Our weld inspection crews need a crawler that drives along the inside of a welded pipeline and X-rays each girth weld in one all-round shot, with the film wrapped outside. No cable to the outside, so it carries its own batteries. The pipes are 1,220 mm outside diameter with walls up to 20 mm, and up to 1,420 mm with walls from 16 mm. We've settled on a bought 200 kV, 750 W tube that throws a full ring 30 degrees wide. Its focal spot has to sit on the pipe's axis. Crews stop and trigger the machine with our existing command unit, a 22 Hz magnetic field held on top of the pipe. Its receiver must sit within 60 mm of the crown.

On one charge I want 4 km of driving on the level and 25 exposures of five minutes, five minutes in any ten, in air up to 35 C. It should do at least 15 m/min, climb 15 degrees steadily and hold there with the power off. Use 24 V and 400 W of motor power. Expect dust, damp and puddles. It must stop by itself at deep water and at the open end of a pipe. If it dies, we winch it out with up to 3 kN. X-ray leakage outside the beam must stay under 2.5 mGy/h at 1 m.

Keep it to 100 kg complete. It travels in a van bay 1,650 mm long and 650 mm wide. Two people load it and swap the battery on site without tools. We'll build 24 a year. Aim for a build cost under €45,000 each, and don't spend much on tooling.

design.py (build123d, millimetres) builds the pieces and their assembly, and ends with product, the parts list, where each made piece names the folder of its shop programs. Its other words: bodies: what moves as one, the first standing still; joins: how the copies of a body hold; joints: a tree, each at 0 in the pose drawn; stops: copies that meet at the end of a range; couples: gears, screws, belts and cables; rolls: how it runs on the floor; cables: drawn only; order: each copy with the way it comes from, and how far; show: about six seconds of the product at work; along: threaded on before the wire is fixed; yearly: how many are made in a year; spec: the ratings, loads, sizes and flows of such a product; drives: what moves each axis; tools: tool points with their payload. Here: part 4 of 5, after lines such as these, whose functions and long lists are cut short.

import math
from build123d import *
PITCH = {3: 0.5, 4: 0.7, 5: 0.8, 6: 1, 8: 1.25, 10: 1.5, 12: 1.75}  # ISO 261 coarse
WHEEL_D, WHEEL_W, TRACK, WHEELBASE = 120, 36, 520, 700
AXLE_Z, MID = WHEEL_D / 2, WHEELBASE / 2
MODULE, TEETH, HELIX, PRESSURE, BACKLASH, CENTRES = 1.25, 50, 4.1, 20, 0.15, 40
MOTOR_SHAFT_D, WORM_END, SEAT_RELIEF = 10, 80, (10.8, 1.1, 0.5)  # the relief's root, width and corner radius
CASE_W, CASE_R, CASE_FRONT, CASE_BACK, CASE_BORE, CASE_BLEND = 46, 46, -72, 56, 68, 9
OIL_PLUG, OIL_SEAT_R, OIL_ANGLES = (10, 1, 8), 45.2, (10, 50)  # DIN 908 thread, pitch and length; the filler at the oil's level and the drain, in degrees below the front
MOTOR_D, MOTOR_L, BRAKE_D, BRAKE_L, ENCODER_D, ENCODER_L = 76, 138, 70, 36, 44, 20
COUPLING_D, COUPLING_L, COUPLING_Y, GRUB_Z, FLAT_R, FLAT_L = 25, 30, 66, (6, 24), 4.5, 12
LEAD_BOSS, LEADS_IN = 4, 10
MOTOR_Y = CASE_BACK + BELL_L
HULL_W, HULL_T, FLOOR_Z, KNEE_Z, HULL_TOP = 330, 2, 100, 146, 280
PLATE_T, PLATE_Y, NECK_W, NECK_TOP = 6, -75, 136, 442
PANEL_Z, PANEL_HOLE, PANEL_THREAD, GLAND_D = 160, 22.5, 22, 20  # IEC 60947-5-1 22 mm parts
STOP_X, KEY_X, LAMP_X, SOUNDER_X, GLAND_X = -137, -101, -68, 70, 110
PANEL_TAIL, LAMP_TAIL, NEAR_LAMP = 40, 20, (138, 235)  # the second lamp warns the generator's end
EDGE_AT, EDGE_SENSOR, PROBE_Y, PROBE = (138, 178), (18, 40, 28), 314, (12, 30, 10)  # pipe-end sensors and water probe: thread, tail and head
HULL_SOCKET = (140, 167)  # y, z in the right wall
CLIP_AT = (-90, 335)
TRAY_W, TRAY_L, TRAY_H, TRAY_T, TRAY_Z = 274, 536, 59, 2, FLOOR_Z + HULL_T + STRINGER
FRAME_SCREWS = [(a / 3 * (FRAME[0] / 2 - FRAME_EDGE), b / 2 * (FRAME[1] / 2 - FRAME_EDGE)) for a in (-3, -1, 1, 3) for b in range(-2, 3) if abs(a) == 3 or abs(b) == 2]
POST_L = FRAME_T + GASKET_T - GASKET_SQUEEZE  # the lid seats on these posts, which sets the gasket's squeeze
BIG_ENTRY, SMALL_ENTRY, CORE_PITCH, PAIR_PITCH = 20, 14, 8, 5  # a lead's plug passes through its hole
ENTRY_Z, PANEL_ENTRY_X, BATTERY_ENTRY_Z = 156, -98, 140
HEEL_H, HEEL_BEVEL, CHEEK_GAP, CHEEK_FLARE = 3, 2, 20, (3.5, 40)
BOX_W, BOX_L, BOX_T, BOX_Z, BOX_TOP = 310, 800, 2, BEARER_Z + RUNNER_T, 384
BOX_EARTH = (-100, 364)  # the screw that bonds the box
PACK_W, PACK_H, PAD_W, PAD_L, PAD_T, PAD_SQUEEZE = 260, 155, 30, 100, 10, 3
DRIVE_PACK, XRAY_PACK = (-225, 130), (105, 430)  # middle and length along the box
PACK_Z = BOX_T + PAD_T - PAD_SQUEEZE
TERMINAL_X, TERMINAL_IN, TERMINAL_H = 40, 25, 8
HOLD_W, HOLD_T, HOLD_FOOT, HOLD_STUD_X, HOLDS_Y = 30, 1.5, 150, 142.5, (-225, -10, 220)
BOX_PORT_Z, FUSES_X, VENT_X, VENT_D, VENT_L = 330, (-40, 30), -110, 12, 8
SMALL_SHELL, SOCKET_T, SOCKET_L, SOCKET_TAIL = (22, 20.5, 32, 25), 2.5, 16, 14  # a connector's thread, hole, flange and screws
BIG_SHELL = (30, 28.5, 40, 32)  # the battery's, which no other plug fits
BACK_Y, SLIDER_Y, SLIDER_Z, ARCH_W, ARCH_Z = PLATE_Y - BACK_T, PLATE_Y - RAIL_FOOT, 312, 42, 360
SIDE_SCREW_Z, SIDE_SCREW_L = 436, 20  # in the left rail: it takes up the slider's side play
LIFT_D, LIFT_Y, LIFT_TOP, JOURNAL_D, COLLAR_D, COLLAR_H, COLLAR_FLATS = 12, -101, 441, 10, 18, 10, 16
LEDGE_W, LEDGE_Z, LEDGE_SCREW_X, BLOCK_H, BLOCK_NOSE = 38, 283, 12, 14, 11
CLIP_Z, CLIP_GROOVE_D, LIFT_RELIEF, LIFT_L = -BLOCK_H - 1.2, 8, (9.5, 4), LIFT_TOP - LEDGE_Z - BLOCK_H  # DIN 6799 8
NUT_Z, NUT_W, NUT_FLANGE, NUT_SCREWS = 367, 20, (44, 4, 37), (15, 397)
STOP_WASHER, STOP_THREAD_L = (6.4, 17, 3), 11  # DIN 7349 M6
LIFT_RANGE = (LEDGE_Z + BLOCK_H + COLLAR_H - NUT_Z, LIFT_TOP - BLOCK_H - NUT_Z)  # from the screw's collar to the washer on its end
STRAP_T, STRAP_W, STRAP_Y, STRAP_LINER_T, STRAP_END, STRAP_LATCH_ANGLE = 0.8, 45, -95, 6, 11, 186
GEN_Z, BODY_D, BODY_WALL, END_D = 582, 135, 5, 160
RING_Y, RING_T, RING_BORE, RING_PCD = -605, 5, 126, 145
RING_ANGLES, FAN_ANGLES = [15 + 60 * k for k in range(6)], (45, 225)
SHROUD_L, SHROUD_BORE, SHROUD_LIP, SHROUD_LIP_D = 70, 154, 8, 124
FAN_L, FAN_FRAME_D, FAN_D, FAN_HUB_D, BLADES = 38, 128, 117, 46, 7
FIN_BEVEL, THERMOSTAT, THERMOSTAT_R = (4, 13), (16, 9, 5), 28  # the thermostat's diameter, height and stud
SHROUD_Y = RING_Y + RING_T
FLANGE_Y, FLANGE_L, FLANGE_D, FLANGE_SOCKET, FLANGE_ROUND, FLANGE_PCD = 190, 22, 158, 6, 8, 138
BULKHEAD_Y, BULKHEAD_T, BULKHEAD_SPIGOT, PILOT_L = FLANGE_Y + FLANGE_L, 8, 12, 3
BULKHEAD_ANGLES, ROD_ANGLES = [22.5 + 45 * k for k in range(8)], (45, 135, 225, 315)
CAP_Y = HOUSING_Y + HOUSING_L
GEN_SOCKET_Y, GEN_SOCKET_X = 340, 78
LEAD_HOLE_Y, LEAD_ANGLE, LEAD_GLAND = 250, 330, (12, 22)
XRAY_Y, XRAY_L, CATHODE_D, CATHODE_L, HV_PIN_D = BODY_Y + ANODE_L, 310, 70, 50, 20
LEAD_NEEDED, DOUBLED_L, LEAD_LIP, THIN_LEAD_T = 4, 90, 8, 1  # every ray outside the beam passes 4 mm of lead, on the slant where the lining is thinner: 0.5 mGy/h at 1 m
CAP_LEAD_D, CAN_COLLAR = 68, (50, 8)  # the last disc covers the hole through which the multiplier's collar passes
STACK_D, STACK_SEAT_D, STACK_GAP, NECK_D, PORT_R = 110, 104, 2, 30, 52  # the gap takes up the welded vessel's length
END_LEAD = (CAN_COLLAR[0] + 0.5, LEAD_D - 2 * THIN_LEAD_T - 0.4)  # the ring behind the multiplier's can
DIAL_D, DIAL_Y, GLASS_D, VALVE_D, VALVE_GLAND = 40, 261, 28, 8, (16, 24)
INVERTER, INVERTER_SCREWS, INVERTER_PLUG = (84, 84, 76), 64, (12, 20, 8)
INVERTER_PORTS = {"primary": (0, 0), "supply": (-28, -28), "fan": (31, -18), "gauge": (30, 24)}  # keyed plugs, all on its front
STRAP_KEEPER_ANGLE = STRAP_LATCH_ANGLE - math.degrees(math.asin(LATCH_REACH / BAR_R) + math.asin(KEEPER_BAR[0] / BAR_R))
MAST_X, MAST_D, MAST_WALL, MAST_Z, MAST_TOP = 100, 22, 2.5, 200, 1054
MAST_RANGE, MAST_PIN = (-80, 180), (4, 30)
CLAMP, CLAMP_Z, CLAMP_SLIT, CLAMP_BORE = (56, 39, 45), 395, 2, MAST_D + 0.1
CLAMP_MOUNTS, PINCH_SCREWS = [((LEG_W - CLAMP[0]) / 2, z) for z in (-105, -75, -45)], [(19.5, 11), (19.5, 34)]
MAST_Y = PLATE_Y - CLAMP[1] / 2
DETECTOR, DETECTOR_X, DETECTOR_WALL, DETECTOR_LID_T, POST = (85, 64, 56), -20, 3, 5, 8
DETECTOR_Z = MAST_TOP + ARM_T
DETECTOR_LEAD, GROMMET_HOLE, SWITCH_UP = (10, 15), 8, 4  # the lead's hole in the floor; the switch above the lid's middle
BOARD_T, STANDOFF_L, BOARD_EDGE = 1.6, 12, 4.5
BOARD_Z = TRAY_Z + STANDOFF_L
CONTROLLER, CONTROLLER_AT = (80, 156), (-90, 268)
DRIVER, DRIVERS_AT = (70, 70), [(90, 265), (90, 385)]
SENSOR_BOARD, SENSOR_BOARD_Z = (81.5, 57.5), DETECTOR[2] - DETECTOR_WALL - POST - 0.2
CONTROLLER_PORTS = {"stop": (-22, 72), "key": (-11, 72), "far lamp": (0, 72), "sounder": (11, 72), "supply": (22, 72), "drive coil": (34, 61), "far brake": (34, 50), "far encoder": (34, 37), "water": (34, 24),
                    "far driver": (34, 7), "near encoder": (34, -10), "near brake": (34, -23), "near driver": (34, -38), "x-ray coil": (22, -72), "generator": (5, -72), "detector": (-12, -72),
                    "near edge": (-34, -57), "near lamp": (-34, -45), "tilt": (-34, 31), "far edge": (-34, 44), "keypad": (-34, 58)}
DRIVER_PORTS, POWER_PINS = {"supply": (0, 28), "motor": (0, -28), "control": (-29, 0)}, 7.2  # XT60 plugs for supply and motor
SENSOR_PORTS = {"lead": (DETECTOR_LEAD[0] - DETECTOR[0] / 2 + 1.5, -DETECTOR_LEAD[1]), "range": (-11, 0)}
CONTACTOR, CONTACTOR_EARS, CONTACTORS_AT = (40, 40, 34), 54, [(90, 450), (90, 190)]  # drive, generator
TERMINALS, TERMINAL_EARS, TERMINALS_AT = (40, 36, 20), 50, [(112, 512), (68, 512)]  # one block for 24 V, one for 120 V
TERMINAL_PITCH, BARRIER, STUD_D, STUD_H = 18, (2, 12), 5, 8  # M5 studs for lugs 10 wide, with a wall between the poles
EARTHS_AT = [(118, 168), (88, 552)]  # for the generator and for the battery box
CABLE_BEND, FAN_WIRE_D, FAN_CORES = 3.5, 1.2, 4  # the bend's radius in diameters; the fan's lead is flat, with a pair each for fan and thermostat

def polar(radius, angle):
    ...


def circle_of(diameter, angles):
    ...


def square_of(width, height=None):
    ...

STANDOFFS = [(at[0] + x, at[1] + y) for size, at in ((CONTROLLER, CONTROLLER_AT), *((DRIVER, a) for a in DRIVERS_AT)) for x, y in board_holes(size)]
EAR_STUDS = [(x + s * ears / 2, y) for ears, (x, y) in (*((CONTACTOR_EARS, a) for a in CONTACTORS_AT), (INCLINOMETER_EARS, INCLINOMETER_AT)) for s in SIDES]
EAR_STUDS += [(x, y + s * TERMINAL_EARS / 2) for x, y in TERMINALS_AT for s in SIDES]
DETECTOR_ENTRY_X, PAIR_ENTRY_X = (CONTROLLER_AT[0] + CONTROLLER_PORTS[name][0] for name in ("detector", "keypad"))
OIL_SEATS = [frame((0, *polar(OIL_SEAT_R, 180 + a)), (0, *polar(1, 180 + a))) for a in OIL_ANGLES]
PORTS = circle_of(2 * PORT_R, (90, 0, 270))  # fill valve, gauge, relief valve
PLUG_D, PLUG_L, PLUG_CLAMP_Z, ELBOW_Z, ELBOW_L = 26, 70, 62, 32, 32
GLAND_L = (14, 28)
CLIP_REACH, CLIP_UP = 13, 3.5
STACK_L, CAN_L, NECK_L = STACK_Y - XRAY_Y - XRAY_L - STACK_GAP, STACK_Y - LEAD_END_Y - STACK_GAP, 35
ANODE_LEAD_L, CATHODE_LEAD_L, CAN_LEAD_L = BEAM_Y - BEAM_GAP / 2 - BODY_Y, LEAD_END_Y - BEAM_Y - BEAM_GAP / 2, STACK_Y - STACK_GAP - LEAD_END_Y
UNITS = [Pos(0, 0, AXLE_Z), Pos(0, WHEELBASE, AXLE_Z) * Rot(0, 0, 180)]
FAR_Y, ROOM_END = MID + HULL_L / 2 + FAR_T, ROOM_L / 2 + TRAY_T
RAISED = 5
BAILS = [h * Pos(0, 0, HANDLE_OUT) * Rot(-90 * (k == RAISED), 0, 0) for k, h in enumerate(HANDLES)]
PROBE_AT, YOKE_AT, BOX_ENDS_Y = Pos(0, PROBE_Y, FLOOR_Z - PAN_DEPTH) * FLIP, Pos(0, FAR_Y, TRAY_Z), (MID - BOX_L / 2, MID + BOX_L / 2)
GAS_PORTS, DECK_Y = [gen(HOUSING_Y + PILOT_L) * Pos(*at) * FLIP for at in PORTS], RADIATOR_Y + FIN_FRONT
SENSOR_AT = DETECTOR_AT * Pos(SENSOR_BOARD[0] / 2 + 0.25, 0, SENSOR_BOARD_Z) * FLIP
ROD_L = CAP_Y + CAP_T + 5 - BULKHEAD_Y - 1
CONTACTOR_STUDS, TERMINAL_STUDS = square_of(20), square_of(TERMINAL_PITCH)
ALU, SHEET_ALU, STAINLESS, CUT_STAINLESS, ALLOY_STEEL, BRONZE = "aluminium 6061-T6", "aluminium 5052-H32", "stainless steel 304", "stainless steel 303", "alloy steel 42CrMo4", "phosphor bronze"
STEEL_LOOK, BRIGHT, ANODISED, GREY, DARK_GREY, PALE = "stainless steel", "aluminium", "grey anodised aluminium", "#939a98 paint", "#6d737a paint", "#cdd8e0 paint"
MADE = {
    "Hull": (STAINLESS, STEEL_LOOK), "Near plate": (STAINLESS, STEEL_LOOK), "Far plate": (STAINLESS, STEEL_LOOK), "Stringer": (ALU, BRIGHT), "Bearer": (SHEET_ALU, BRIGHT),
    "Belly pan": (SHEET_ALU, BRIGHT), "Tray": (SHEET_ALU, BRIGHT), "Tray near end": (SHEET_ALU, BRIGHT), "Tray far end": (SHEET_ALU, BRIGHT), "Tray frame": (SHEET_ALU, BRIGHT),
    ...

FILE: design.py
STANDARD = {
    "Stringer screw": "ISO7380 M6x16", "Bearer nut": "CLINCH M5", "Bearer screw": "ISO7380 M5x8", "Runner nut": "CLINCH M4", "Runner screw": "ISO10642 M4x10",
    "Pan screw": "ISO7380 M6x12", "Tray screw": "ISO7380 M6x12", "Worm bearing inner": "BEARING 6201",
    "Worm bearing outer": "BEARING 6201", "Cover screw": "ISO7380 M4x16", "Bell screw": "ISO4762 M4x16", "Motor screw": "ISO4762 M5x16", "Set screw": "ISO4026 M5x8", "Tube seal": "ORING 64x2", "Tube screw": "ISO4762 M5x16",
    "Axle bearing inner": "BEARING 6204", "Axle bearing outer": "BEARING 6204", "Boss screw": "ISO7380 M4x12", "Bracket screw": "ISO4762 M6x16", "Hub screw": "ISO4762 M5x16",
    "Wheel screw": "ISO4762 M6x16", "Standoff": "STANDOFF M3x12", "Board screw": "ISO7380 M3x8", "Ear stud": "STUD M4x12", "Ear nut": "ISO10511 M4", "Earth stud": "STUD M4x12", "Earth nut": "ISO10511 M4",
    "Socket screw": "ISO7380 M3x8", "Socket nut": "CLINCH M3", "Yoke screw": "ISO4762 M6x16", "Keypad screw": "ISO7380 M3x12", "Box earth screw": "ISO7380 M4x12", "Box earth nut": "ISO10511 M4",
    "Hull handle rivet": "RIVET 4x4", "Box handle rivet": "RIVET 4x4", "Latch rivet": "RIVET 3x3.5", "Keeper rivet": "RIVET 3x3.5", "Strap rivet": "RIVET 3x2.3", "Stud": "STUD M5x12",
    "Strap nut": "ISO7040 M5", "Lid end screw": "ISO7380 M3x8", "Lid nut": "CLINCH M4", "Lid screw": "ISO7380 M4x6", "Back plate screw": "ISO10642 M4x10", "Spare screw": "ISO7380 M4x6",
    "Stop screw": "ISO7380 M6x12", "Rail screw": "ISO7380 M6x25", "Clamp screw": "ISO7380 M5x8", "Side screw": f"ISO7380 M5x{SIDE_SCREW_L}", "Ledge screw": "ISO4762 M5x20", "Lift screw clip": "DIN6799 8", "Nut screw": "ISO4762 M5x10",
    "Lid post": f"STANDOFF M4x{POST_L}", "Tray lid screw": "ISO7380 M4x8", "Carrier seal": "ORING 43x2", "Neck seal": "ORING 30x3",
    "Anode screw": "ISO4762 M10x20", "Heat sink screw": "ISO4762 M4x12", "Bulkhead seal": "ORING 120x3", "Bulkhead screw": "ISO4762 M5x20", "Tie rod": f"ROD M5x{ROD_L}", "Inverter screw": "ISO7380 M5x16",
    "Cap nut": "DIN1587 M5", "Shroud screw": "ISO7380 M4x12", "Ring screw": "ISO10642 M4x12", "Fan screw": "ISO10642 M4x20", "Mast clamp screw": "ISO4762 M6x45", "Pinch screw": "ISO4762 M6x35",
    "Box insert": "INSERT M5x8", "Lid insert": "INSERT M3x4", "Detector screw": "ISO7380 M3x12", "Switch nut": "ISO4035 M6x0.75", "Clip screw": "ISO7380 M5x16", "Clip nut": "ISO7040 M5"}


def thread(male, d, pitch, z0, z1, at=(0, 0)):
    return {"male": male, "d": d, "pitch": pitch, "from": [*at, z0], "to": [*at, z1]}


def unit(name, material, finish, grams, *threads):
    return {"bought": name, "material": material, "finish": finish, "grams": grams, **({"threads": list(threads)} if threads else {})}


MOTOR = "DC motor 24 V 200 W 2500 rpm 11 A IP65, with 24 V spring brake 1.5 N m and 500 line encoder"
HANDLE, FAN, BARREL = "folding chest handle 110 mm, stainless, with rubber grip", "axial fan with brushless motor, 120 x 38 round frame with M4 inserts, 24 V 20 W 4500 rpm", thread(True, PANEL_THREAD, 1, 0, -16)
CONNECTOR, BATTERY_CONNECTOR = "circular M22, keyed, 8 x 10 A and a leading earth, 500 V", "circular M30, keyed, 2 x 60 A, 2 x 16 A and a leading earth, 500 V"
SOCKET_THREADS, PLUG_THREADS = ([thread(male, shell[0], 1.5, *(SOCKET_L, 5)[::1 if male else -1]) for shell in (SMALL_SHELL, BIG_SHELL)] for male in (True, False))
WORM_SET, PORT_THREAD = f"matched worm set, {CENTRES} mm centres, {TEETH}:1, module {MODULE}", thread(True, 10, PITCH[10], 0, -12)
BOUGHT = {
    "Motor": unit(MOTOR, "steel", "black paint", 1750), "Motor rotor": unit(MOTOR, "steel", "steel", 850), "Brake": unit(MOTOR, "steel", "zinc steel", 600), "Encoder": unit(MOTOR, "PBT-GF30", "black plastic", 60),
    "Worm": unit(f"worm shaft of a {WORM_SET}, case-hardened, flanks and journals ground", "case-hardened steel 16MnCr5", "steel", 200),
    "Worm wheel": unit(f"throated wheel of a {WORM_SET}, CuSn12, bore 22 H7 with keyway", BRONZE, "bronze", 400),
    "Worm seal": unit("shaft seal DIN 3760 10x22x7", "rubber FKM", "black rubber", 3), "Bell plug": unit("ribbed blanking plug 10", "rubber EPDM", "black rubber", 1),
    "Oil plug": unit("screw plug DIN 908 M10x1, with bonded seal", STAINLESS, STEEL_LOOK, 9, thread(True, *OIL_PLUG[:2], 0, -OIL_PLUG[2])),
    "Coupling": unit("flexible beam coupling 25 x 30, bores 10, 5 N m", "aluminium", "aluminium", 35,
                     *({"male": False, "d": 5, "pitch": PITCH[5], "from": [0, COUPLING_D / 2, z], "to": [0, MOTOR_SHAFT_D / 2, z]} for z in GRUB_Z)),
    "Wheel key": unit("parallel key DIN 6885 A 6x6x20", "steel C45", "steel", 5), "Axle shim": unit("shim ring DIN 988 37x47x0.5", "spring steel", "steel", 3),
    "Hub key": unit("parallel key DIN 6885 A 5x5x20", STAINLESS, STEEL_LOOK, 4), "Lip seal": unit("shaft seal DIN 3760 20x35x7", "rubber NBR", "black rubber", 7),
    "Lock washer": unit("wedge-locking washer pair M6, 6.5 x 10.8 x 1.8", "stainless steel 316", STEEL_LOOK, 1), "Stop washer": unit("thick washer DIN 7349 M6, 6.4 x 17 x 3", STAINLESS, STEEL_LOOK, 5),
    "Wheel washer": unit("washer ISO 7094 M6, 6.6 x 22 x 2", STAINLESS, STEEL_LOOK, 5), "Anode washer": unit("washer ISO 7093 M10, 10.5 x 30 x 2.5", STAINLESS, STEEL_LOOK, 12),
    "Contactor": unit("DC contactor 50 A 200 V, coil 24 V 3 W, with linked auxiliary contact", "PBT-GF30", "black plastic", 120), "Terminal block": unit("barrier terminal block 2 pole 60 A 300 V, M5 studs at 18", "PA6", "grey plastic", 70),
    "Keypad": unit("operator terminal with display and 8 keys, 24 V 2 W, RS-485, IP65, with gasket", "PC", "dark grey plastic", 160), "Inclinometer": unit("roll inclinometer 45 degrees, 5 V, analogue output", "PBT-GF30", "black plastic", 40),
    "Pipe-end sensor": unit("photoelectric sensor M18, side-looking, 400 mm, 24 V 0.5 W, IP67", "brass", "nickel", 60, thread(True, EDGE_SENSOR[0], 1, 0, -EDGE_SENSOR[1])),
    "Sensor nut": unit("sensor nut M18x1", "brass", "nickel", 6, thread(False, EDGE_SENSOR[0], 1, 0, 4)), "Probe nut": unit("sensor nut M12x1", "brass", "nickel", 4, thread(False, PROBE[0], 1, 0, 4)),
    "Water probe": unit("conductive water probe M12, two electrodes, 5 V, IP68", STAINLESS, STEEL_LOOK, 25, thread(True, PROBE[0], 1, 0, -PROBE[1])),
    "Stop button": unit("emergency stop button 22 mm, 24 V 3 A, IP67", "PA6", "red plastic", 50, BARREL), "Key switch": unit("key switch 22 mm, 24 V 3 A, IP67", "zinc", "chrome", 60, BARREL),
    "Sounder": unit("panel sounder 22 mm 24 V 0.5 W 95 dB, IP65", "PC", "black plastic", 25, BARREL), "Warning lamp": unit("steady LED warning beacon 22 mm 24 V 1 W, IP65", "PC", "#e89a10 plastic", 25, BARREL),
    "Fuse holder": unit("panel fuse holder 22 mm with 10 x 38 DC fuse (drive 30 A, generator 12 A)", "PA6", "black plastic", 35, BARREL),
    "Panel nut": unit("panel nut M22x1", "brass", "nickel", 8, thread(False, PANEL_THREAD, 1, 0, 5)), "Gland": unit("cable gland M20x1.5, long thread, with sealing washer", "brass", "nickel", 45, thread(True, GLAND_D, 1.5, 0, -GLAND_L[0])),
    "Gland nut": unit("gland lock nut M20x1.5", "brass", "nickel", 6, thread(False, GLAND_D, 1.5, 0, 4)),
    "Hull socket": unit(f"female flange socket with gasket and potted tail, {CONNECTOR}", "aluminium", "nickel", 30, SOCKET_THREADS[0]), "Elbow plug": unit(f"male elbow plug, {CONNECTOR}", "aluminium", "nickel", 60, PLUG_THREADS[0]),
    "Generator inlet": unit(f"male flange socket with gasket and potted tail, {CONNECTOR}", "aluminium", "nickel", 30, SOCKET_THREADS[0]),
    "Generator plug": unit(f"female straight plug with cable clamp, {CONNECTOR}", "aluminium", "nickel", 60, PLUG_THREADS[0]),
    "Battery socket": unit(f"female flange socket with gasket and potted tail, {BATTERY_CONNECTOR}", "aluminium", "nickel", 60, SOCKET_THREADS[1]),
    "Battery plug": unit(f"male elbow plug, {BATTERY_CONNECTOR}", "aluminium", "nickel", 100, PLUG_THREADS[1]),
    "Lid seal": unit("self-adhesive closed-cell EPDM sponge strip 10 x 4, 2.2 m", "foam", "black rubber", 13),
    **{name: unit("membrane vent M12x1.5 with sealing washer, IP67", "PA6", "black plastic", 2, thread(True, VENT_D, 1.5, 0, -VENT_L)) for name in ("Box vent", "Housing vent")},
    "Vent nut": unit("gland lock nut M12x1.5", "brass", "nickel", 2, thread(False, VENT_D, 1.5, 0, 3)),
    "Handle plate": unit(HANDLE, STAINLESS, STEEL_LOOK, 140), "Handle bail": unit(HANDLE, STAINLESS, STEEL_LOOK, 90), "Handle grip": unit(HANDLE, "rubber EPDM", "black rubber", 9),
    "Box latch": unit("over-centre toggle latch clip 75 mm, with safety catch, cranked bail adjustable by 5 mm", STAINLESS, STEEL_LOOK, 35), "Strap latch": unit("over-centre toggle latch clip 75 mm for band clamps, with safety catch, bail adjustable by 5 mm", STAINLESS, STEEL_LOOK, 35),
    "Keeper": unit("keeper for toggle latch", STAINLESS, STEEL_LOOK, 9), "Drive pack": unit("LiFePO4 battery pack 25.6 V 30 Ah 60 A, with BMS protection, thermistor and shrouded terminals", "ABS", "#28384c plastic", 7000),
    "Generator pack": unit("LiFePO4 battery pack 120 V 20 Ah, with BMS protection, thermistor and shrouded terminals", "ABS", "#28384c plastic", 24000),
    "Anode shield": unit(f"lead sleeve 125 x {ANODE_LEAD_L:g} of 2 mm sheet, doubled for {DOUBLED_L} mm and at its floor", "lead", "grey paint", 2260),
    "Cathode shield": unit(f"lead sleeve 125 x {CATHODE_LEAD_L:g} of 2 mm sheet, doubled for {DOUBLED_L} mm and at its lip", "lead", "grey paint", 3290),
    "Can shield": unit(f"lead sleeve 125 x {CAN_LEAD_L:g} of 1 mm sheet", "lead", "grey paint", 1050),
    "End shield": unit(f"lead ring {END_LEAD[0]:g} x {END_LEAD[1]:g} x {LEAD_NEEDED}", "lead", "grey paint", 440), "Cap shield": unit(f"lead disc {CAP_LEAD_D} x {LEAD_NEEDED}", "lead", "grey paint", 165),
    "X-ray tube": unit("metal-ceramic panoramic X-ray tube 200 kV 750 W, 360 x 30 degrees, earthed anode", "ceramic", "white plastic", 2400, thread(True, 12, PITCH[12], XRAY_L, XRAY_L + 16)),
    "Multiplier": unit("potted high-voltage transformer and multiplier 200 kV 5 mA, with filament supply, sprung contact and sealed feedthrough", "epoxy", "#8a5a2a plastic", 5000, thread(True, NECK_D, 1.5, -20, -NECK_L)),
    "Neck nut": unit("thin nut M30x1.5", "brass", "brass", 45, thread(False, NECK_D, 1.5, 0, 8)),
    "Fill valve": unit("SF6 fill valve M10 with long stem and bonded seal", "brass", "brass", 70, PORT_THREAD), "Relief valve": unit("piped relief valve 7 bar M10, with bonded seal and 8 mm compression outlet", "brass", "brass", 35, PORT_THREAD),
    "Pressure gauge": unit("SF6 density gauge 40 mm, 10 bar, with a contact that opens under 3.5 bar, M10 swivel with bonded seal", "brass", "nickel", 90, PORT_THREAD),
    "Sight glass": unit("flanged sight glass for a 28 hole, bonded in with silicone", "PC", "clear", 6), "Anode seal": unit("O-ring 20 x 2.5 FKM", "rubber FKM", "black rubber", 1),
    "Thermostat": unit("bimetal thermostat, opens at 90 C, 24 V 1 A, M4 stud, IP65", "aluminium", "aluminium", 5, thread(True, 4, PITCH[4], 0, -THERMOSTAT[2])),
    "Valve gland": unit("cable gland M16x1.5 for 8 mm, with sealing washer", "brass", "nickel", 22, thread(True, VALVE_GLAND[0], 1.5, 0, -8)),
    "Inverter": unit("resonant inverter module 120 V 900 W 100 kHz, with inrush limiter, RS-485, active-high 24 V enable input and interlock loop", "aluminium", "aluminium", 1100, *(thread(False, 5, PITCH[5], 0, 10, at) for at in square_of(INVERTER_SCREWS))),
    "Fan frame": unit(FAN, "PBT-GF30", "black plastic", 240, *(thread(False, 4, PITCH[4], FAN_L, FAN_L - 10, at) for at in circle_of(RING_PCD, FAN_ANGLES))), "Fan impeller": unit(FAN, "PBT-GF30", "black plastic", 80),
    "Fan guard": unit("wire fan guard 120 mm, round", "steel", "chrome", 60), "Wing screw": unit("wing screw DIN 316 M5x12", STAINLESS, STEEL_LOOK, 7, thread(True, 5, PITCH[5], 0, -12)),
    "Fan lead gland": unit("cable gland M12x1.5 for a 5 mm flat lead, with sealing washer", "brass", "nickel", 14, thread(True, LEAD_GLAND[0], 1.5, 0, -8)),
    "Detector grommet": unit("sealing strain-relief grommet 8 x 4.5, IP67, for 3 mm wall", "rubber EPDM", "black rubber", 1), "Switch seal": unit("sealing washer 6 x 10 x 1.2", "rubber EPDM", "black rubber", 0.1),
    **{name: unit(f"split sealing grommet {size}, for 2 mm wall", "rubber EPDM", "black rubber", 2)
       for name, size in (("Motor grommet", "20 x 7"), ("Small grommet", "14 x 3"), ("Two-way grommet", "14, two leads of 3"), ("Four-way grommet", "20, four leads of 3"), ("Tray grommet", "20 x 4.5"))},
    "Drive pin": unit("spring pin ISO 8752 6x24", "stainless spring steel 301", STEEL_LOOK, 3), "Mast pin": unit("spring pin ISO 8752 4x30", "stainless spring steel 301", STEEL_LOOK, 2),
    "Mast plug": unit("ribbed tube plug 22 x 2.5", "rubber EPDM", "black rubber", 2), "Range switch": unit("sealed miniature toggle switch 28 V 3 A, M6 bush, IP67", "PA6", "chrome", 5, thread(True, 6, 0.75, 5, -3)), "Cable clip": unit("P-clip 5 mm", STAINLESS, STEEL_LOOK, 3)}
PIECES = {name: {"folder": name.lower().replace(" ", "_"), "material": material, "finish": finish} for name, (material, finish) in MADE.items()}
PIECES |= {name: {"bought": size} | ({} if size.split()[0] in ("BEARING", "ORING", "INSERT") else {"finish": STEEL_LOOK}) for name, size in STANDARD.items()} | BOUGHT
PIECES["Lift screw"]["threads"] = [thread(True, LIFT_D, PITCH[LIFT_D], LIFT_L, COLLAR_H + LIFT_RELIEF[1]), thread(False, 6, PITCH[6], LIFT_L, LIFT_L - STOP_THREAD_L)]
PIECES["Lift nut"]["threads"] = [thread(False, LIFT_D, PITCH[LIFT_D], BLOCK_H, 0)]
PIECES["Bulkhead"]["threads"] = [thread(False, 5, PITCH[5], -PILOT_L, BULKHEAD_T, at) for at in circle_of(FLANGE_PCD, ROD_ANGLES)] + [thread(False, 10, PITCH[10], -PILOT_L, BULKHEAD_T + BULKHEAD_SPIGOT, at) for at in PORTS]
PIECES["Gear housing"]["threads"] = [{"male": False, "d": OIL_PLUG[0], "pitch": OIL_PLUG[1], "from": list(seat.origin), "to": list(seat.origin - seat.z_dir * (OIL_SEAT_R - CASE_BORE / 2))} for seat in OIL_SEATS]
PIECES["Strap"]["flexible"] = True
PIECES["Socket nut"]["material"] = "precipitation-hardened stainless steel A286"  # the grade that clinches into the hull's stainless sheet


def run(name, count, group=0):
    """The names of count copies: the first such group, or a later one."""
    return [f"{name}-{group * count + k + 1}" for k in range(count)]


def first(*names):
    return [f"{name}-1" for name in names]


def put(copies, way=None, travel=40, **words):
    return {"put": [copies] if isinstance(copies, str) else copies, **({"from": list(way), "travel": travel} if way else {}), **words}


def group(name, steps, way, travel, **words):
    return [{"group": name, "steps": steps}, put(f"@{name}", way, travel, **words)]


ENDS, WALLS = ("near", "far"), ((-1, 0, 0), (1, 0, 0))
ABOVE, BELOW, FRONT, REAR = (0, 0, 1), (0, 0, -1), (0, -1, 0), (0, 1, 0)
OUTWARD = [WALLS[0], WALLS[1], WALLS[1], WALLS[0]]  # the four wheels


def against(way):
    return tuple(-v for v in way)


def toward(angle):
    """Outward from the generator's axis."""
    x, z = polar(1, angle)
    return x, 0, z


def axle_steps(u):
    """Builds one axle unit on the bench."""
    n, nose, tail = u + 1, (FRONT, REAR)[u], (REAR, FRONT)[u]
    steps = [put(f"Gear housing-{n}"), *group(f"{ENDS[u]} axle shaft", [put(f"Axle-{n}"), put(f"Wheel key-{n}", ABOVE), put(f"Worm wheel-{n}", OUTWARD[2 * u + 1], 185), put(f"Axle spacer-{n}", OUTWARD[2 * u + 1], 160)], OUTWARD[2 * u + 1], 195)]
    for w in (2 * u, 2 * u + 1):
        k, out = w + 1, OUTWARD[w]
        steps += [*group(f"tube {k}", [put(f"Axle tube-{k}"), put(f"Tube seal-{k}", against(out), 15)], out, 155), put(run("Tube screw", 4, w), out, 25),
                  put([f"Axle bearing inner-{k}", f"Axle bearing outer-{k}"], out, 85), put(f"Axle shim-{k}", out, 70),
                  *group(f"seal {k}", [put(f"Seal carrier-{k}"), put(f"Lip seal-{k}", against(out), 15), put(f"Carrier seal-{k}", out, 15)], out, 70),
                  put(f"Axle bracket-{k}", out, 100), put(run("Boss screw", 4, w), out, 20)]
    steps += [put(f"Worm-{n}", path=[[0, 0, 3], [0, 150 * tail[1], 0]]),  # it passes over the wheel's rim, and drops into the throat
              *(put([f"Worm bearing {ring}-{2 * u + k}" for ring in ("inner", "outer")], way, 50) for k, way in ((1, nose), (2, tail))), put(f"Worm cover-{n}", nose), put(run("Cover screw", 4, u), nose),
              *group(f"{ENDS[u]} bell", [put(f"Motor bell-{n}"), put(f"Worm seal-{n}", nose, 15)], tail, 40), put(run("Bell screw", 4, u), tail, 70)]
    return steps + [put(f"Coupling-{n}", tail, 50), put([f"{name}-{n}" for name in ("Motor", "Motor rotor", "Brake", "Encoder")], tail), put(run("Motor screw", 4, u), tail, 25), put(run("Set screw", 2, u), BELOW, 45),
                    put(run("Bell plug", 2, u), BELOW, 15), *(put(plug, (0, *polar(1, (180 + a, -a)[u])), 15) for plug, a in zip(run("Oil plug", 2, u), OIL_ANGLES))]


def wheel_steps(w):
    k, out = w + 1, OUTWARD[w]
    wheel = [put(f"Rim-{k}"), put(f"Tyre-{k}", in_place="poured"), put(f"Hub-{k}", against(out)), put(run("Hub screw", 4, w), against(out))]  # the tyre is pressed and cured on its rim
    return [put(f"Extension-{k}", out, 55), put(f"Drive pin-{k}", BELOW), put(f"Hub key-{k}", ABOVE, 10), *group(f"wheel {k}", wheel, out, 50), put(f"Wheel washer-{k}", out), put(f"Lock washer-{k}", out), put(f"Wheel screw-{k}", out)]


def handle_steps(start, rivet):
    return [step for k in range(4) for step in (put([f"Handle {part}-{start + k}" for part in ("plate", "bail", "grip")], WALLS[k // 2]), put(run(rivet, 4, k), WALLS[k // 2]))]


def both_walls(name, count, inside=False, travel=20):
    return [put(run(name, count, k), WALLS[k - inside], travel) for k in (0, 1)]


HULL_STEPS = [put("Hull-1"), put(run("Stringer", 2), ABOVE, 200), put("Near plate-1", FRONT), put(run("Stringer screw", 2), FRONT), put("Far plate-1", REAR), put(run("Stringer screw", 2, 1), REAR),
              put("Tow yoke-1", REAR, 110), put(run("Yoke screw", 4), ABOVE), put(run("Socket nut", 4), WALLS[0], 20), *handle_steps(1, "Hull handle rivet")]  # the stringers space the end plates while these are welded
TRAY_STEPS = [put("Tray-1"), put(first("Tray near end", "Tray far end"), ABOVE, 70), put("Tray frame-1", ABOVE), put(run("Standoff", len(STANDOFFS)) + run("Ear stud", len(EAR_STUDS)) + run("Earth stud", 2), BELOW),
              put(run("Lid post", len(FRAME_SCREWS)), BELOW, 10), put(run("Motor grommet", 2) + run("Small grommet", 5), ABOVE, 10), put("Four-way grommet-1", WALLS[1], 10),
              put(["Four-way grommet-2", "Two-way grommet-2", "Gland-2"], REAR, 20), put("Gland nut-2", FRONT, 15), put(first("Tray grommet", "Two-way grommet"), FRONT, 10),
              put(["Controller board-1", *run("Driver board", 2), *run("Contactor", 2), *run("Terminal block", 2), "Inclinometer-1"], ABOVE, 70), put(run("Board screw", len(STANDOFFS)) + run("Ear nut", len(EAR_STUDS)) + run("Earth nut", 2), ABOVE)]
BEARER_STEPS = [step for e in (0, 1) for step in group(f"bearer {e + 1}", [put(f"Bearer-{e + 1}"), put(run("Bearer nut", 2, e), WALLS[1], 10), put(run("Bearer nut", 2, e + 2), WALLS[0], 10), put(run("Runner nut", 4, e), BELOW, 10)], ABOVE, 120)]
RUNNER_STEPS = [put(first("Left runner", "Right runner"), path=[[0, 30, 0], [0, 0, 120]]), put(run("Runner screw", 8), ABOVE)]
SLIDE_STEPS = [put("Back plate-1", FRONT), put(run("Back plate screw", 6) + run("Spare screw", 4), FRONT), put(first("Left rail", "Right rail"), FRONT), put(run("Rail screw", 8), FRONT),
               *group("saddle", [put("Slider-1"), put(run("Slider rib", 2), FRONT), put("Saddle-1", ABOVE), put(run("Gusset", 2), FRONT, 130), put("Saddle liner-1", ABOVE)], ABOVE, 140),
               put(run("Clamp screw", 10), FRONT), put("Side screw-1", WALLS[0]),
               *group("lift screw", [put("Ledge-1"), put("Lift screw-1", ABOVE), put("Lift screw clip-1", FRONT, 20), put("Lift nut-1", ABOVE, 80), put("Stop washer-1", ABOVE), put("Stop screw-1", ABOVE)], FRONT, 130),
               put(run("Ledge screw", 2), REAR), put(run("Nut screw", 2), FRONT)]
STRAP_STEPS = [put("Strap liner-1", ABOVE), put("Strap-1", in_place="threaded"), put("Keeper-5", toward(STRAP_KEEPER_ANGLE)), put(run("Strap rivet", 2, 1), toward(STRAP_KEEPER_ANGLE)),
               put("Strap latch-1", toward(STRAP_KEEPER_ANGLE), turn={"at": [0, STRAP_Y, GEN_Z], "axis": [0, 1, 0], "angle": 4}), put(run("Strap rivet", 2), toward(STRAP_LATCH_ANGLE))]
TUBE_STEPS = [put("X-ray tube-1"), put("Anode block-1", FRONT), put("Anode seal-1", FRONT, 15)]
CORE_STEPS = [put("Multiplier-1"), put("Insulator ring-1", FRONT, 120), put("End shield-1", REAR, 50),
              *group("bulkhead", [put("Bulkhead-1"), put(first("Bulkhead seal", "Neck seal"), FRONT, 15)], REAR, 50), put("Neck nut-1", REAR)]
# The vessel stands on its radiator while it is filled: the sleeves and the ring seat on each other, and a long stud in the anode block leads it through the floor.
GENERATOR_STEPS = [put("Generator tube-1"), put("Radiator-1", FRONT), put("Rear flange-1", REAR), put("Keel-1", BELOW), put("Anode shield-1", REAR, 720), put("Window ring-1", REAR, 580), put("Cathode shield-1", REAR, 540),
                   put("Can shield-1", REAR, 260), *group("X-ray tube", TUBE_STEPS, REAR, 740), put("Anode washer-1", FRONT), put(first("Anode screw", "Thermostat"), FRONT, 50), *group("core", CORE_STEPS, REAR, 350),
                   put("Heat sink-1", FRONT, 50), put(run("Heat sink screw", 4), FRONT, 50),
                   put(run("Bulkhead screw", 8), REAR), put(first("Fill valve", "Pressure gauge", "Relief valve"), REAR), put("Relief pipe-1", REAR), put(run("Tie rod", 4), REAR),
                   *group("rear housing", [put("Rear housing-1"), put("Generator inlet-1", WALLS[0]), put(run("Socket screw", 4, 2), WALLS[0]), put("Sight glass-1", WALLS[1], 15), put("Fan lead gland-1", toward(LEAD_ANGLE), 15)], REAR, 190),
                   *group("inverter", [put("Rear cap-1"), put("Cap shield-1", FRONT), put("Inverter-1", FRONT), put(run("Inverter screw", 4), REAR)], REAR, 130), put(run("Cap nut", 4), REAR), put(run("Valve gland", 2) + ["Housing vent-1"], REAR, 50),
                   *group("fan", [put("Shroud-1"), put(first("Fan frame", "Fan impeller"), REAR, 70), put("Fan guard-1", FRONT), put("Fan ring-1", FRONT), put(run("Ring screw", 6) + run("Fan screw", 2), FRONT)], FRONT, 40),
                   put("Shroud screw-1", WALLS[1]), put("Shroud screw-2", WALLS[0]), put("Shroud screw-3", BELOW)]
DETECTOR_STEPS = [put("Detector box-1"), put(first("Box insert", "Detector grommet"), BELOW, 15), put(run("Lid insert", 4), WALLS[0]), put("Sensor board-1", WALLS[0], 90),
                  *group("detector lid", [put("Detector lid-1"), put(first("Detector gasket", "Range switch"), WALLS[1], 25), put("Switch seal-1", WALLS[0], 20), put("Switch nut-1", WALLS[0], 20)], WALLS[0], 30),
                  put(run("Detector screw", 4), WALLS[0])]
BATTERY_STEPS = [put("Battery box-1"), put(run("Battery chock", 4), ABOVE, 200), put(run("Stud", 2 * len(HOLDS_Y)), BELOW), *both_walls("Lid nut", 3, True), put("Box near end-1", FRONT),
                 *group("box end", [put("Box far end-1"), put(run("Socket nut", 4, 1), FRONT, 20)], REAR, 40), put("Box earth screw-1", FRONT), put("Box earth nut-1", REAR, 20), *handle_steps(5, "Box handle rivet"), *both_walls("Keeper", 2),
                 *both_walls("Keeper rivet", 4), put(["Battery socket-1", "Box vent-1", *run("Fuse holder", 2)], REAR, 50), put(run("Socket screw", 4, 1), REAR), put(run("Panel nut", 2, 2) + ["Vent nut-1"], FRONT, 45),
                 put(run("Battery pad", 2 * len(HOLDS_Y)), ABOVE, 200), put(first("Drive pack", "Generator pack"), ABOVE, 200), put(run("Battery strap", len(HOLDS_Y)), ABOVE, 200), put(run("Strap nut", 2 * len(HOLDS_Y)), ABOVE, 20),
                 *group("lid", [put("Lid-1"), put(run("Lid end", 2), BELOW), put(run("Lid end screw", 4), ABOVE), put("Lid seal-1", BELOW)], ABOVE, 40), *both_walls("Lid screw", 3)]
ORDER = [*HULL_STEPS, *(step for u in (0, 1) for step in (*group(f"{ENDS[u]} axle unit", axle_steps(u), BELOW, 80), put(run("Bracket screw", 4, u), BELOW))),
         *group("belly pan", [put("Belly pan-1"), put("Water probe-1", BELOW), put("Probe nut-1", ABOVE)], BELOW, 60), put(run("Pan screw", 6), BELOW), *group("tray", TRAY_STEPS, ABOVE, 180), put(run("Tray screw", 4), ABOVE),
         put(first("Stop button", "Key switch", "Sounder", "Warning lamp", "Keypad", "Gland") + ["Pipe-end sensor-2"], REAR, 50), put(run("Keypad screw", 4), REAR), put(run("Panel nut", 4) + ["Gland nut-1", "Sensor nut-2"], FRONT, 45),
         put(["Warning lamp-2", "Pipe-end sensor-1"], FRONT, 50), put(["Panel nut-7", "Sensor nut-1"], REAR, 45), put("Hull socket-1", WALLS[1]), put(run("Socket screw", 4), WALLS[1]),
         put("Tray gasket-1", ABOVE, 100), put("Tray lid-1", ABOVE, 100), put(run("Tray lid screw", len(FRAME_SCREWS)), ABOVE), *BEARER_STEPS, *both_walls("Bearer screw", 4), *RUNNER_STEPS,
         *(step for w in range(4) for step in wheel_steps(w)), put("Clip screw-1", FRONT), put("Cable clip-1", REAR, 20), put("Clip nut-1", REAR, 20), *SLIDE_STEPS,
         *group("generator", GENERATOR_STEPS, ABOVE, 100), *STRAP_STEPS, *group("battery", BATTERY_STEPS, None, 0, path=[[0, 0, HEEL_H + 0.5], [0, 900, 0]]),
         *(put(run("Box latch", 2, k), path=[[0, 0, 4], [40 * WALLS[k][0], 0, 0]]) for k in (0, 1)), *both_walls("Latch rivet", 4),
         put("Mast clamp-1", FRONT), put(run("Mast clamp screw", len(CLAMP_MOUNTS)), FRONT, 50), *group("mast", [put("Mast-1"), put("Mast arm-1", ABOVE), put("Mast pin-2", FRONT)], ABOVE, 250), put("Mast pin-1", FRONT), put("Mast plug-1", BELOW, 20),
         put(run("Pinch screw", 2), FRONT), *group("detector", DETECTOR_STEPS, ABOVE, 20), put("Wing screw-1", BELOW), put("Elbow plug-1", WALLS[1]), put("Battery plug-1", REAR), put("Generator plug-1", WALLS[0])]

GENERATOR = [*first("Generator tube", "Radiator", "Rear flange", "Anode shield", "Cathode shield", "Anode block", "Anode seal", "Anode washer", "Anode screw", "X-ray tube", "Multiplier", "Bulkhead", "Bulkhead seal",
                    "Neck seal", "Neck nut", "Fill valve", "Pressure gauge", "Rear housing", "Fan lead gland", "Rear cap", "Inverter", "Shroud", "Fan frame", "Fan guard", "Fan ring", "Generator plug",
                    "Generator inlet", "Keel", "Window ring", "Thermostat", "Insulator ring", "Relief valve", "Sight glass", "Can shield", "End shield", "Cap shield", "Heat sink", "Relief pipe", "Housing vent"),
             *run("Valve gland", 2), *run("Heat sink screw", 4), *run("Bulkhead screw", 8), *run("Tie rod", 4), *run("Inverter screw", 4), *run("Cap nut", 4), *run("Shroud screw", 3), *run("Ring screw", 6), *run("Fan screw", 2), *run("Socket screw", 4, 2)]
BODIES = {"chassis": ["Hull-1"],
          "carriage": [*first("Slider", "Saddle", "Saddle liner", "Lift nut", "Strap", "Strap liner", "Strap latch"), "Keeper-5", *run("Gusset", 2), *run("Slider rib", 2), *run("Nut screw", 2), *run("Strap rivet", 4), *GENERATOR],
          "lift screw": first("Lift screw", "Lift screw clip", "Stop washer", "Stop screw"), "fan": ["Fan impeller-1"],
          "mast": [*first("Mast", "Mast plug", "Mast arm", "Detector box", "Box insert", "Wing screw", "Detector grommet", "Sensor board", "Detector lid", "Detector gasket", "Range switch", "Switch seal", "Switch nut"),
                   *run("Mast pin", 2), *run("Lid insert", 4), *run("Detector screw", 4)]}
for u, end in enumerate(ENDS):
    BODIES[f"{end} axle"] = [*(f"{name}-{u + 1}" for name in ("Axle", "Wheel key", "Worm wheel", "Axle spacer")), *run("Hub screw", 8, u),
                             *(copy for name in ("Axle bearing inner", "Extension", "Drive pin", "Hub key", "Hub", "Rim", "Tyre", "Wheel washer", "Lock washer", "Wheel screw") for copy in run(name, 2, u))]
    BODIES[f"{end} worm"] = [*(f"{name}-{u + 1}" for name in ("Worm", "Coupling", "Motor rotor")), *run("Worm bearing inner", 2, u), *run("Set screw", 2, u)]
BODIES |= {f"handle {k}": [f"Handle bail-{k}", f"Handle grip-{k}"] for k in range(1, 9)}

# Welds are TIG: stitches inside the hull and along the slider's ribs, fillets on the saddle and the mast, tight seams on the tray, the battery box and the generator; the battery chocks are spot-welded.
# Screws with no lock nut or lock washer take threadlocker. The bare joints of the gearboxes and the rear housing, and the studs, standoffs and rivets of the tray and the battery box, take sealant; no join names either
JOINS = [*(["Hull-1", plate, "weld"] for plate in first("Near plate", "Far plate")), ["Slider-1", "Saddle-1", "weld"], *([g, other, "weld"] for g in run("Gusset", 2) for other in first("Slider", "Saddle")),
         *([rib, "Slider-1", "weld"] for rib in run("Slider rib", 2)), ["Mast-1", "Mast arm-1", "weld"],
         *(["Generator tube-1", end, "weld"] for end in first("Radiator", "Rear flange", "Keel")), *(["Battery box-1", end, "weld"] for end in first("Box near end", "Box far end")),
         *([end, other, "weld"] for end in first("Tray near end", "Tray far end") for other in first("Tray", "Tray frame")), ["Tray-1", "Tray frame-1", "weld"], ["Tray gasket-1", "Tray frame-1", "glue"],
         *([post, "Tray frame-1", "press"] for post in run("Lid post", len(FRAME_SCREWS))), *([nut, f"Bearer-{k // 2 % 2 + 1}", "press"] for k, nut in enumerate(run("Bearer nut", 8))), *([nut, "Hull-1", "press"] for nut in run("Socket nut", 4)),
         *([nut, f"Bearer-{k // 4 + 1}", "press"] for k, nut in enumerate(run("Runner nut", 8))), ["Detector gasket-1", "Detector lid-1", "glue"],
         ["Relief pipe-1", "Relief valve-1", "crimp"],  # by the ferrule of the valve's compression fitting
         *([nut, "Box far end-1", "press"] for nut in run("Socket nut", 4, 1)), ["Lid seal-1", "Lid-1", "glue"], ["Sight glass-1", "Rear housing-1", "glue"], ["Insulator ring-1", "Multiplier-1", "press"],
         *([copy, "Battery box-1", "press"] for copy in run("Lid nut", 6) + run("Stud", 2 * len(HOLDS_Y))), *([copy, "Tray-1", "press"] for copy in run("Standoff", len(STANDOFFS)) + run("Ear stud", len(EAR_STUDS)) + run("Earth stud", 2)),
         *([copy, "Battery box-1", "glue"] for copy in run("Battery pad", 2 * len(HOLDS_Y))), *([chock, "Battery box-1", "weld"] for chock in run("Battery chock", 4)),
         *([f"{ring}-{k + 1}", f"{shaft}-{k // 2 + 1}", "press"] for ring, shaft in (("Worm bearing inner", "Worm"), ("Axle bearing inner", "Axle")) for k in range(4)),
         *([f"Worm wheel-{n}", f"Axle-{n}", "press"] for n in (1, 2)),
         *([f"{a}-{k}", f"{b}-{k}", how] for a, b, how in (("Lip seal", "Seal carrier", "press"), ("Drive pin", "Extension", "press"), ("Tyre", "Rim", "overmould")) for k in range(1, 5)),
         *([copy, f"Motor bell-{u + 1}", "press"] for u in (0, 1) for copy in (f"Worm seal-{u + 1}", *run("Bell plug", 2, u))), ["Lift screw clip-1", "Lift screw-1", "snap"],
         ["Saddle liner-1", "Saddle-1", "glue"], ["Strap liner-1", "Strap-1", "glue"], ["Strap liner-1", "Generator tube-1", "clamp"],
         *([shield, "Generator tube-1", "glue"] for shield in first("Anode shield", "Cathode shield", "Can shield")), ["End shield-1", "Multiplier-1", "glue"], ["Cap shield-1", "Rear cap-1", "glue"],
         *([pin, "Mast-1", "press"] for pin in run("Mast pin", 2) + first("Mast plug")), *([insert, "Detector box-1", "press"] for insert in run("Lid insert", 4) + first("Box insert"))]

# The two slides put the focal spot on the axis, and the detector within 55 mm of the crown, of pipes from 1,220 to 1,420 mm.
# The rails' ten clamp screws, at 2 N m each, keep the generator's height. They are slackened to set it, while the self-locking lift screw bears the weight; they are drawn tight
LIFT_RATIO = -PITCH[LIFT_D] / 360

JOINTS = [*({"name": f"{end} axle", "type": "hinge", "on": "chassis", "moves": f"{end} axle", "at": [0, u * WHEELBASE, AXLE_Z], "axis": [1, 0, 0]} for u, end in enumerate(ENDS)),
          *({"name": f"{end} worm", "type": "hinge", "on": "chassis", "moves": f"{end} worm", "at": [0, u * WHEELBASE, AXLE_Z + CENTRES], "axis": [0, 1, 0]} for u, end in enumerate(ENDS)),
          {"name": "lift screw", "type": "hinge", "on": "chassis", "moves": "lift screw", "at": [0, LIFT_Y, LEDGE_Z + BLOCK_H], "axis": [0, 0, 1], "range": [v / LIFT_RATIO for v in LIFT_RANGE[::-1]]},
          {"name": "generator height", "type": "slide", "on": "chassis", "moves": "carriage", "at": [0, SLIDER_Y, NUT_Z], "axis": [0, 0, 1], "range": list(LIFT_RANGE), "holds_by": ["Clamp screw-1", "Slider-1"]},
          {"name": "detector height", "type": "slide", "on": "chassis", "moves": "mast", "at": [MAST_X, MAST_Y, CLAMP_Z], "axis": [0, 0, 1], "range": list(MAST_RANGE), "holds_by": ["Mast clamp-1", "Mast-1"]},
          {"name": "fan", "type": "hinge", "on": "carriage", "moves": "fan", "at": [0, SHROUD_Y + SHROUD_LIP + FAN_L / 2, GEN_Z], "axis": [0, 1, 0]},
          *({"name": f"handle {k + 1}", "type": "hinge", "on": "chassis", "moves": f"handle {k + 1}", "at": list(bail.position), "axis": [0, (1, -1)[k // 2 % 2], 0],
             "range": [-90, 0] if k == RAISED else [0, 90], "holds_by": "posed" if k == RAISED else "hand"} for k, bail in enumerate(BAILS))]


def laid(d, *corners, body="chassis"):
    """The way of a cable that is laid in straight runs from corner to corner."""
    corners = [Vector(c) for c in corners]
    ways = [(b - a).normalized() for a, b in zip(corners, corners[1:])]
    points = [(corners[0], ways[0])]
    for corner, before, after in zip(corners[1:], ways, ways[1:]):
        half, radius = math.radians(before.get_angle(after)) / 2, CABLE_BEND * d
        points += [(corner - before * radius * math.tan(half), before), (corner + (after - before).normalized() * radius * (1 / math.cos(half) - 1), (before + after).normalized()),
                   (corner + after * radius * math.tan(half), after)]
    return [[body, list(at), list(way)] for at, way in (*points, (corners[-1], ways[-1]))]


def draped(before, points, after):
    """The way of a cable that hangs through points (body, x, y, z), between two laid ends."""
    at = [Vector(before[-1][1]), *(Vector(p[1:]) for p in points), Vector(after[0][1])]
    return before + [[p[0], list(b), list(((b - a).normalized() + (c - b).normalized()).normalized())] for p, a, b, c in zip(points, at, at[1:], at[2:])] + after


def cable(d, finish, through):
    return {"d": d, "finish": finish, "through": through}


def wire(d, finish, *corners, body="chassis"):
    return cable(d, finish, laid(d, *corners, body=body))


def level(point, z):
    return point[0], point[1], z


def port(board, at, z, shift=0):
    """Up from a board's socket to the height z."""
    foot = (board[0] + at[0] + shift, board[1] + at[1], BOARD_Z + BOARD_T)
    return [foot, level(foot, z)]


def from_controller(name, z):
    return port(CONTROLLER_AT, CONTROLLER_PORTS[name], z)


def to_driver(u, name, z, pole=0):
    return port(DRIVERS_AT[u], DRIVER_PORTS[name], z, pole * POWER_PINS / 2)[::-1]


def to_motor(u, diameter, end, z):
    """Down to the lead of a motor, brake or encoder, whose rear lies at end."""
    foot = tuple((UNITS[u] * Pos(0, MOTOR_Y + end - LEADS_IN, CENTRES + diameter / 2 + LEAD_BOSS)).position)
    return [level(foot, z), foot]


def lug(at, size, x, y):
    """A ring lug on a stud of a contactor or a terminal block, leaving outward along y."""
    return at[0] + x, at[1] + y + math.copysign(STUD_D / 2, y), TRAY_Z + TRAY_T + size[2] + STUD_H - 3


def stud_top(at, size, x, y, z):
    """Up to the height z from a second lug on such a stud."""
    foot = (at[0] + x, at[1] + y, TRAY_Z + TRAY_T + size[2] + STUD_H)
    return [foot, level(foot, z)]


def to_generator(core, x):
    """Out through the tray's side to the socket in the hull, from x."""
    return [(x, *XRAY_CORES[core]), (HULL_TAIL, *XRAY_CORES[core])]


def to_panel(name, core, x, tail):
    """From the controller through the tray's far end to a part of the panel."""
    across, z = PANEL_CORES[core]
    start = from_controller(name, z)
    return [*start, (start[0][0], 480, z), (across, 550, z), (across, 660, z), (x, FAR_Y - tail - 20, PANEL_Z), (x, FAR_Y - tail, PANEL_Z)]


def through_pair(name, side, y):
    """From the controller along the tray's left wall, and out through a two-way grommet to y."""
    start = from_controller(name, ENTRY_Z + side * PAIR_PITCH / 2)
    return [*start, (PAIR_ENTRY_X, y, start[1][2])]


def battery_core(d, finish, x, z, y, end):
    """A core of the battery lead, from the end of its sheath in the tray, across at y, to a lug."""
    start = (GLAND_X + x, MID + ROOM_END - GLAND_L[0], BATTERY_ENTRY_Z + z)
    return wire(d, finish, start, (start[0], y[0], start[2]), (end[0], y[1], end[2]), end)


def in_generator(d, finish, *corners):
    """A lead in the rear housing, through corners about the generator's axis."""
    return wire(d, finish, *((x, y, GEN_Z + z) for x, y, z in corners), body="carriage")


def to_inverter(name, y, shift=0):
    """From y back to a plug on the inverter's front."""
    x, z = INVERTER_PORTS[name]
    return [(x, y, z + shift), (x, CAP_Y - PILOT_L - INVERTER[2] - INVERTER_PLUG[2], z + shift)]


def pack_pole(pack, side, z):
    foot = (side * TERMINAL_X, MID + pack[0] + pack[1] / 2 - TERMINAL_IN, BOX_Z + PACK_Z + PACK_H + TERMINAL_H)
    return [foot, level(foot, z)]


def fan_wire(core):
    """A core to the thermostat (the first two) or the fan: from the inverter round a service loop, out through the gland, over the strap and in between two fins."""
    shift = (core - (FAN_CORES - 1) / 2) * FAN_WIRE_D

    def at(radius, angle, y):
        x, z = polar(radius, angle + math.degrees(shift / radius))
        return x, y, GEN_Z + z

    plug = [(x, y, GEN_Z + z) for x, y, z in to_inverter("fan", 262, shift)[::-1]]
    inside = [at(radius, LEAD_ANGLE, y) for radius, y in ((52, 262), (52, 330), (67, 330), (67, LEAD_HOLE_Y), (114, LEAD_HOLE_Y), (110, 225))]
    along = [at(*p) for p in ((85, 340, 180), (73, 355, 110), (71, 15, 20), (75, 32, -85), (75, 45, -135), (71, 61, -190), (70, 71, -260), (70, 82, -360))]
    end = [(75, -560), (FAN_FRAME_D / 2, -560)] if shift > 0 else [(75, -538), (THERMOSTAT_R, -538), (THERMOSTAT_R, DECK_Y - THERMOSTAT[1])]
    return cable(FAN_WIRE_D, WHITE, draped(laid(FAN_WIRE_D, *plug, *inside, body="carriage"), [("carriage", *p) for p in along],
                                           laid(FAN_WIRE_D, *(at(radius, 90, y) for radius, y in ((75, -485), *end)), body="carriage")))


RED, BLACK, ORANGE, BLUE, GREEN, SHEATH, WHITE = "red plastic", "black plastic", "orange plastic", "blue plastic", "green plastic", "black rubber", "white plastic"
DRIVE_PLUS, PACK_PLUS, FAR_0V, PACK_0V = (lug(TERMINALS_AT[0], TERMINALS, *at) for at in TERMINAL_STUDS)
XRAY_MINUS, HIGH_MINUS, XRAY_PLUS, HIGH_PLUS = (lug(TERMINALS_AT[1], TERMINALS, *at) for at in TERMINAL_STUDS)
DRIVE_COIL, _, DRIVE_OUT, DRIVE_IN = (lug(CONTACTORS_AT[0], CONTACTOR, *at) for at in CONTACTOR_STUDS)
XRAY_COIL, _, XRAY_OUT, XRAY_IN = (lug(CONTACTORS_AT[1], CONTACTOR, *at) for at in CONTACTOR_STUDS)
LOW, LUG, HIGH = DRIVE_PLUS[2], DRIVE_IN[2], TRAY_Z + TRAY_H  # heights of the runs in the tray
XRAY_CORES = [(HULL_SOCKET[0] + y, HULL_SOCKET[1] + z) for y, z in square_of(CORE_PITCH)]  # minus, control, plus, earth
PANEL_CORES = [(PANEL_ENTRY_X + x, ENTRY_Z + z) for x, z in square_of(CORE_PITCH)]
EARTH_STUD, BOX_EARTH_STUD = ((*at, TRAY_Z + 12) for at in EARTHS_AT)  # their ring lugs go under the nuts
REAR_WALL, HULL_TAIL = MID + BOX_L / 2, HULL_W / 2 - SOCKET_TAIL
BOX_TAIL, FUSE_TAIL, LAMP_LEAD_Y = REAR_WALL - SOCKET_TAIL, REAR_WALL - PANEL_TAIL, PLATE_Y + LAMP_TAIL - 2
LEAD_X, LEAD_Y, CLIP_X, CLIP_Y = DETECTOR_X + DETECTOR_LEAD[0], MAST_Y + DETECTOR_LEAD[1], CLIP_AT[0] - CLIP_REACH, PLATE_Y + PLATE_T + CLIP_UP
SENSOR_Z, PLUG_X = DETECTOR_Z + SENSOR_BOARD_Z - BOARD_T, -GEN_SOCKET_X - PLUG_L
SWITCH_Z, RANGE_X = DETECTOR_Z + DETECTOR[2] / 2 + SWITCH_UP, SENSOR_AT.position.X + SENSOR_PORTS["range"][0]

# Rails
#   24 V drive, 22 A rated and 44 A for some seconds: drive pack, 30 A fuse, battery lead, first terminal block, drive contactor, both driver boards.
#   24 V control, 2.2 A: from that block to the controller, through its self-resetting 3 A fuse and the key switch; 5 V, 0.3 A from the converter on the controller.
#   120 V generator, 7.5 A: generator pack, 12 A fuse, battery lead, second terminal block, generator contactor, generator lead, inverter.
#   Both rails float. Earth cores in the generator lead and the battery lead bond the generator's case and the battery box to the tray, and so to the hull.
#   The live half of each connector is the female one, and the battery's is a size larger, so the generator lead fits only the switched socket.
# Loads and inputs; a sheathed lead holds all the cores of its part, the return too
#   Near and far motor, 11 A rated: the H-bridge of its driver board, which reports the current and cuts it at 22 A, by a 7 mm twin lead; each bridge takes its signals from the controller by a 4 mm lead.
#   Near and far brake, 0.4 A: a switched output of the controller, 3 mm lead. Near and far encoder: the controller's 5 V inputs, 3 mm lead.
#   Stop button: in series with both contactor coils, both brakes and the inverter's enable, so it cuts the drives, cuts the X-rays in two ways, and lets the brakes fall; 3 mm lead.
#   Key switch, sounder, both warning lamps and contactor coils: a socket each on the controller, 3 mm leads. The generator's coil pulls in only while both lamps and the sounder
#     draw current, and for ten minutes at most; its auxiliary contact, in the coil's lead, keeps them on while the contactor is shut.
#   Keypad, which sets and shows kV, mA, time and delay and jogs the drive: 24 V and the controller's RS-485, 3 mm lead.
#   Two pipe-end sensors, water probe and inclinometer, each of which halts the drive: an input each on the controller, 3 mm leads.
#   Command detector, with its range switch: the controller's analogue input, by the 4.5 mm lead down from the mast.
#   Inverter: 24 V, RS-485 and an enable core, through the generator lead. That core is at 24 V only while the stop button is shut and the generator's coil is switched on,
#     so the stop or a broken core ends the X-rays even if the contactor has welded. The inverter's inrush limiter spares the contacts.
#     The gauge's contact and the thermostat lie in series in its interlock loop, by a 2 mm twin lead and two cores of the white flat lead.
#   Fan, 0.85 A: the control rail, by way of the inverter's plug and the other two cores of the white flat lead along the generator, so it runs between exposures too.
BATTERY_WIRES = [
    wire(5, RED, *pack_pole(DRIVE_PACK, -1, 390), (FUSES_X[0], FUSE_TAIL - 22, 390), (FUSES_X[0], FUSE_TAIL - 22, BOX_PORT_Z), (FUSES_X[0], FUSE_TAIL, BOX_PORT_Z)),
    wire(5, RED, (FUSES_X[0], FUSE_TAIL + 12, BOX_PORT_Z - 10), (FUSES_X[0], FUSE_TAIL + 12, 280), (GLAND_X + 4, 700, 280), (GLAND_X + 4, 700, BOX_PORT_Z - 4), (GLAND_X + 4, BOX_TAIL, BOX_PORT_Z - 4)),
    wire(5, BLACK, *pack_pole(DRIVE_PACK, 1, 390), (TERMINAL_X, 560, 390), (GLAND_X + 4, 688, 390), (GLAND_X + 4, 688, BOX_PORT_Z + 4), (GLAND_X + 4, BOX_TAIL, BOX_PORT_Z + 4)),
    wire(3, ORANGE, *pack_pole(XRAY_PACK, -1, 381), (FUSES_X[1], FUSE_TAIL - 15, 381), (FUSES_X[1], FUSE_TAIL - 15, BOX_PORT_Z), (FUSES_X[1], FUSE_TAIL, BOX_PORT_Z)),
    wire(3, ORANGE, (FUSES_X[1] + 10, FUSE_TAIL + 12, BOX_PORT_Z - 1), (GLAND_X - 4, FUSE_TAIL + 12, BOX_PORT_Z - 4), (GLAND_X - 4, BOX_TAIL, BOX_PORT_Z - 4)),
    wire(3, BLUE, *pack_pole(XRAY_PACK, 1, 381), (GLAND_X - 4, 715, 381), (GLAND_X - 4, 715, BOX_PORT_Z + 4), (GLAND_X - 4, BOX_TAIL, BOX_PORT_Z + 4)),
    wire(3, GREEN, (BOX_EARTH[0], BOX_ENDS_Y[0] + 12, BOX_EARTH[1]), (BOX_EARTH[0], 0, BOX_EARTH[1]), (GLAND_X + 10, 40, 367), (GLAND_X + 10, 710, 367), (GLAND_X + 10, 710, BOX_PORT_Z), (GLAND_X + 10, BOX_TAIL, BOX_PORT_Z)),
    wire(12, SHEATH, (GLAND_X, REAR_WALL + ELBOW_Z, BOX_PORT_Z - ELBOW_L), (GLAND_X, REAR_WALL + ELBOW_Z, 270), (GLAND_X, 848, 226), (GLAND_X, 848, PANEL_Z), (GLAND_X, 730, PANEL_Z),
         (GLAND_X, 640, BATTERY_ENTRY_Z), (GLAND_X, MID + ROOM_END - GLAND_L[0], BATTERY_ENTRY_Z))]
POWER_WIRES = [
    battery_core(5, RED, -1, 0, (552, 535), PACK_PLUS), battery_core(5, BLACK, 4, 0, (555, 535), PACK_0V),
    battery_core(3, ORANGE, -4, 4, (553, 539), HIGH_PLUS), battery_core(3, BLUE, -5, 1, (556, 539), HIGH_MINUS),
    wire(3, GREEN, (GLAND_X - 3, MID + ROOM_END - GLAND_L[0], BOX_EARTH_STUD[2]), (GLAND_X - 3, *BOX_EARTH_STUD[1:]), BOX_EARTH_STUD),
    wire(5, RED, DRIVE_PLUS, (DRIVE_PLUS[0], 492, LOW), (DRIVE_IN[0], 475, LUG), DRIVE_IN),
    wire(4, RED, DRIVE_OUT, (DRIVE_OUT[0], 432, LUG), *to_driver(1, "supply", LUG, -1)),
    wire(4, RED, *stud_top(CONTACTORS_AT[0], CONTACTOR, *CONTACTOR_STUDS[2], HIGH), *to_driver(0, "supply", HIGH, -1)),
    wire(4, BLACK, FAR_0V, (FAR_0V[0], 490, LOW), (FAR_0V[0], 465, LUG), (FAR_0V[0], 430, LUG), *to_driver(1, "supply", LUG, 1)),
    wire(4, BLACK, *stud_top(TERMINALS_AT[0], TERMINALS, *TERMINAL_STUDS[2], 172), (FAR_0V[0], 330, 172), *to_driver(0, "supply", 172, 1)),
    wire(3, ORANGE, XRAY_PLUS, (XRAY_PLUS[0], 488, LOW), (52, 474, 156), (52, 228, 156), (XRAY_IN[0], 222, LUG), XRAY_IN),
    wire(3, ORANGE, XRAY_OUT, *to_generator(2, XRAY_OUT[0])),
    wire(3, BLUE, XRAY_MINUS, (XRAY_MINUS[0], 490, LOW), (40, 476, 156), (40, 160, 156), *to_generator(0, 40)),
    wire(3, GREEN, EARTH_STUD, level(EARTH_STUD, XRAY_CORES[3][1]), *to_generator(3, EARTH_STUD[0])),
    *(wire(7, SHEATH, *to_driver(u, "motor", 175)[::-1], *to_motor(u, MOTOR_D, MOTOR_L, 175)) for u in (0, 1))]
CONTROL_WIRES = [
    *(wire(3, SHEATH, *to_panel(name, core, x, tail)) for core, (name, x, tail) in enumerate((("stop", STOP_X, PANEL_TAIL), ("key", KEY_X, PANEL_TAIL), ("far lamp", LAMP_X, LAMP_TAIL), ("sounder", SOUNDER_X, PANEL_TAIL)))),
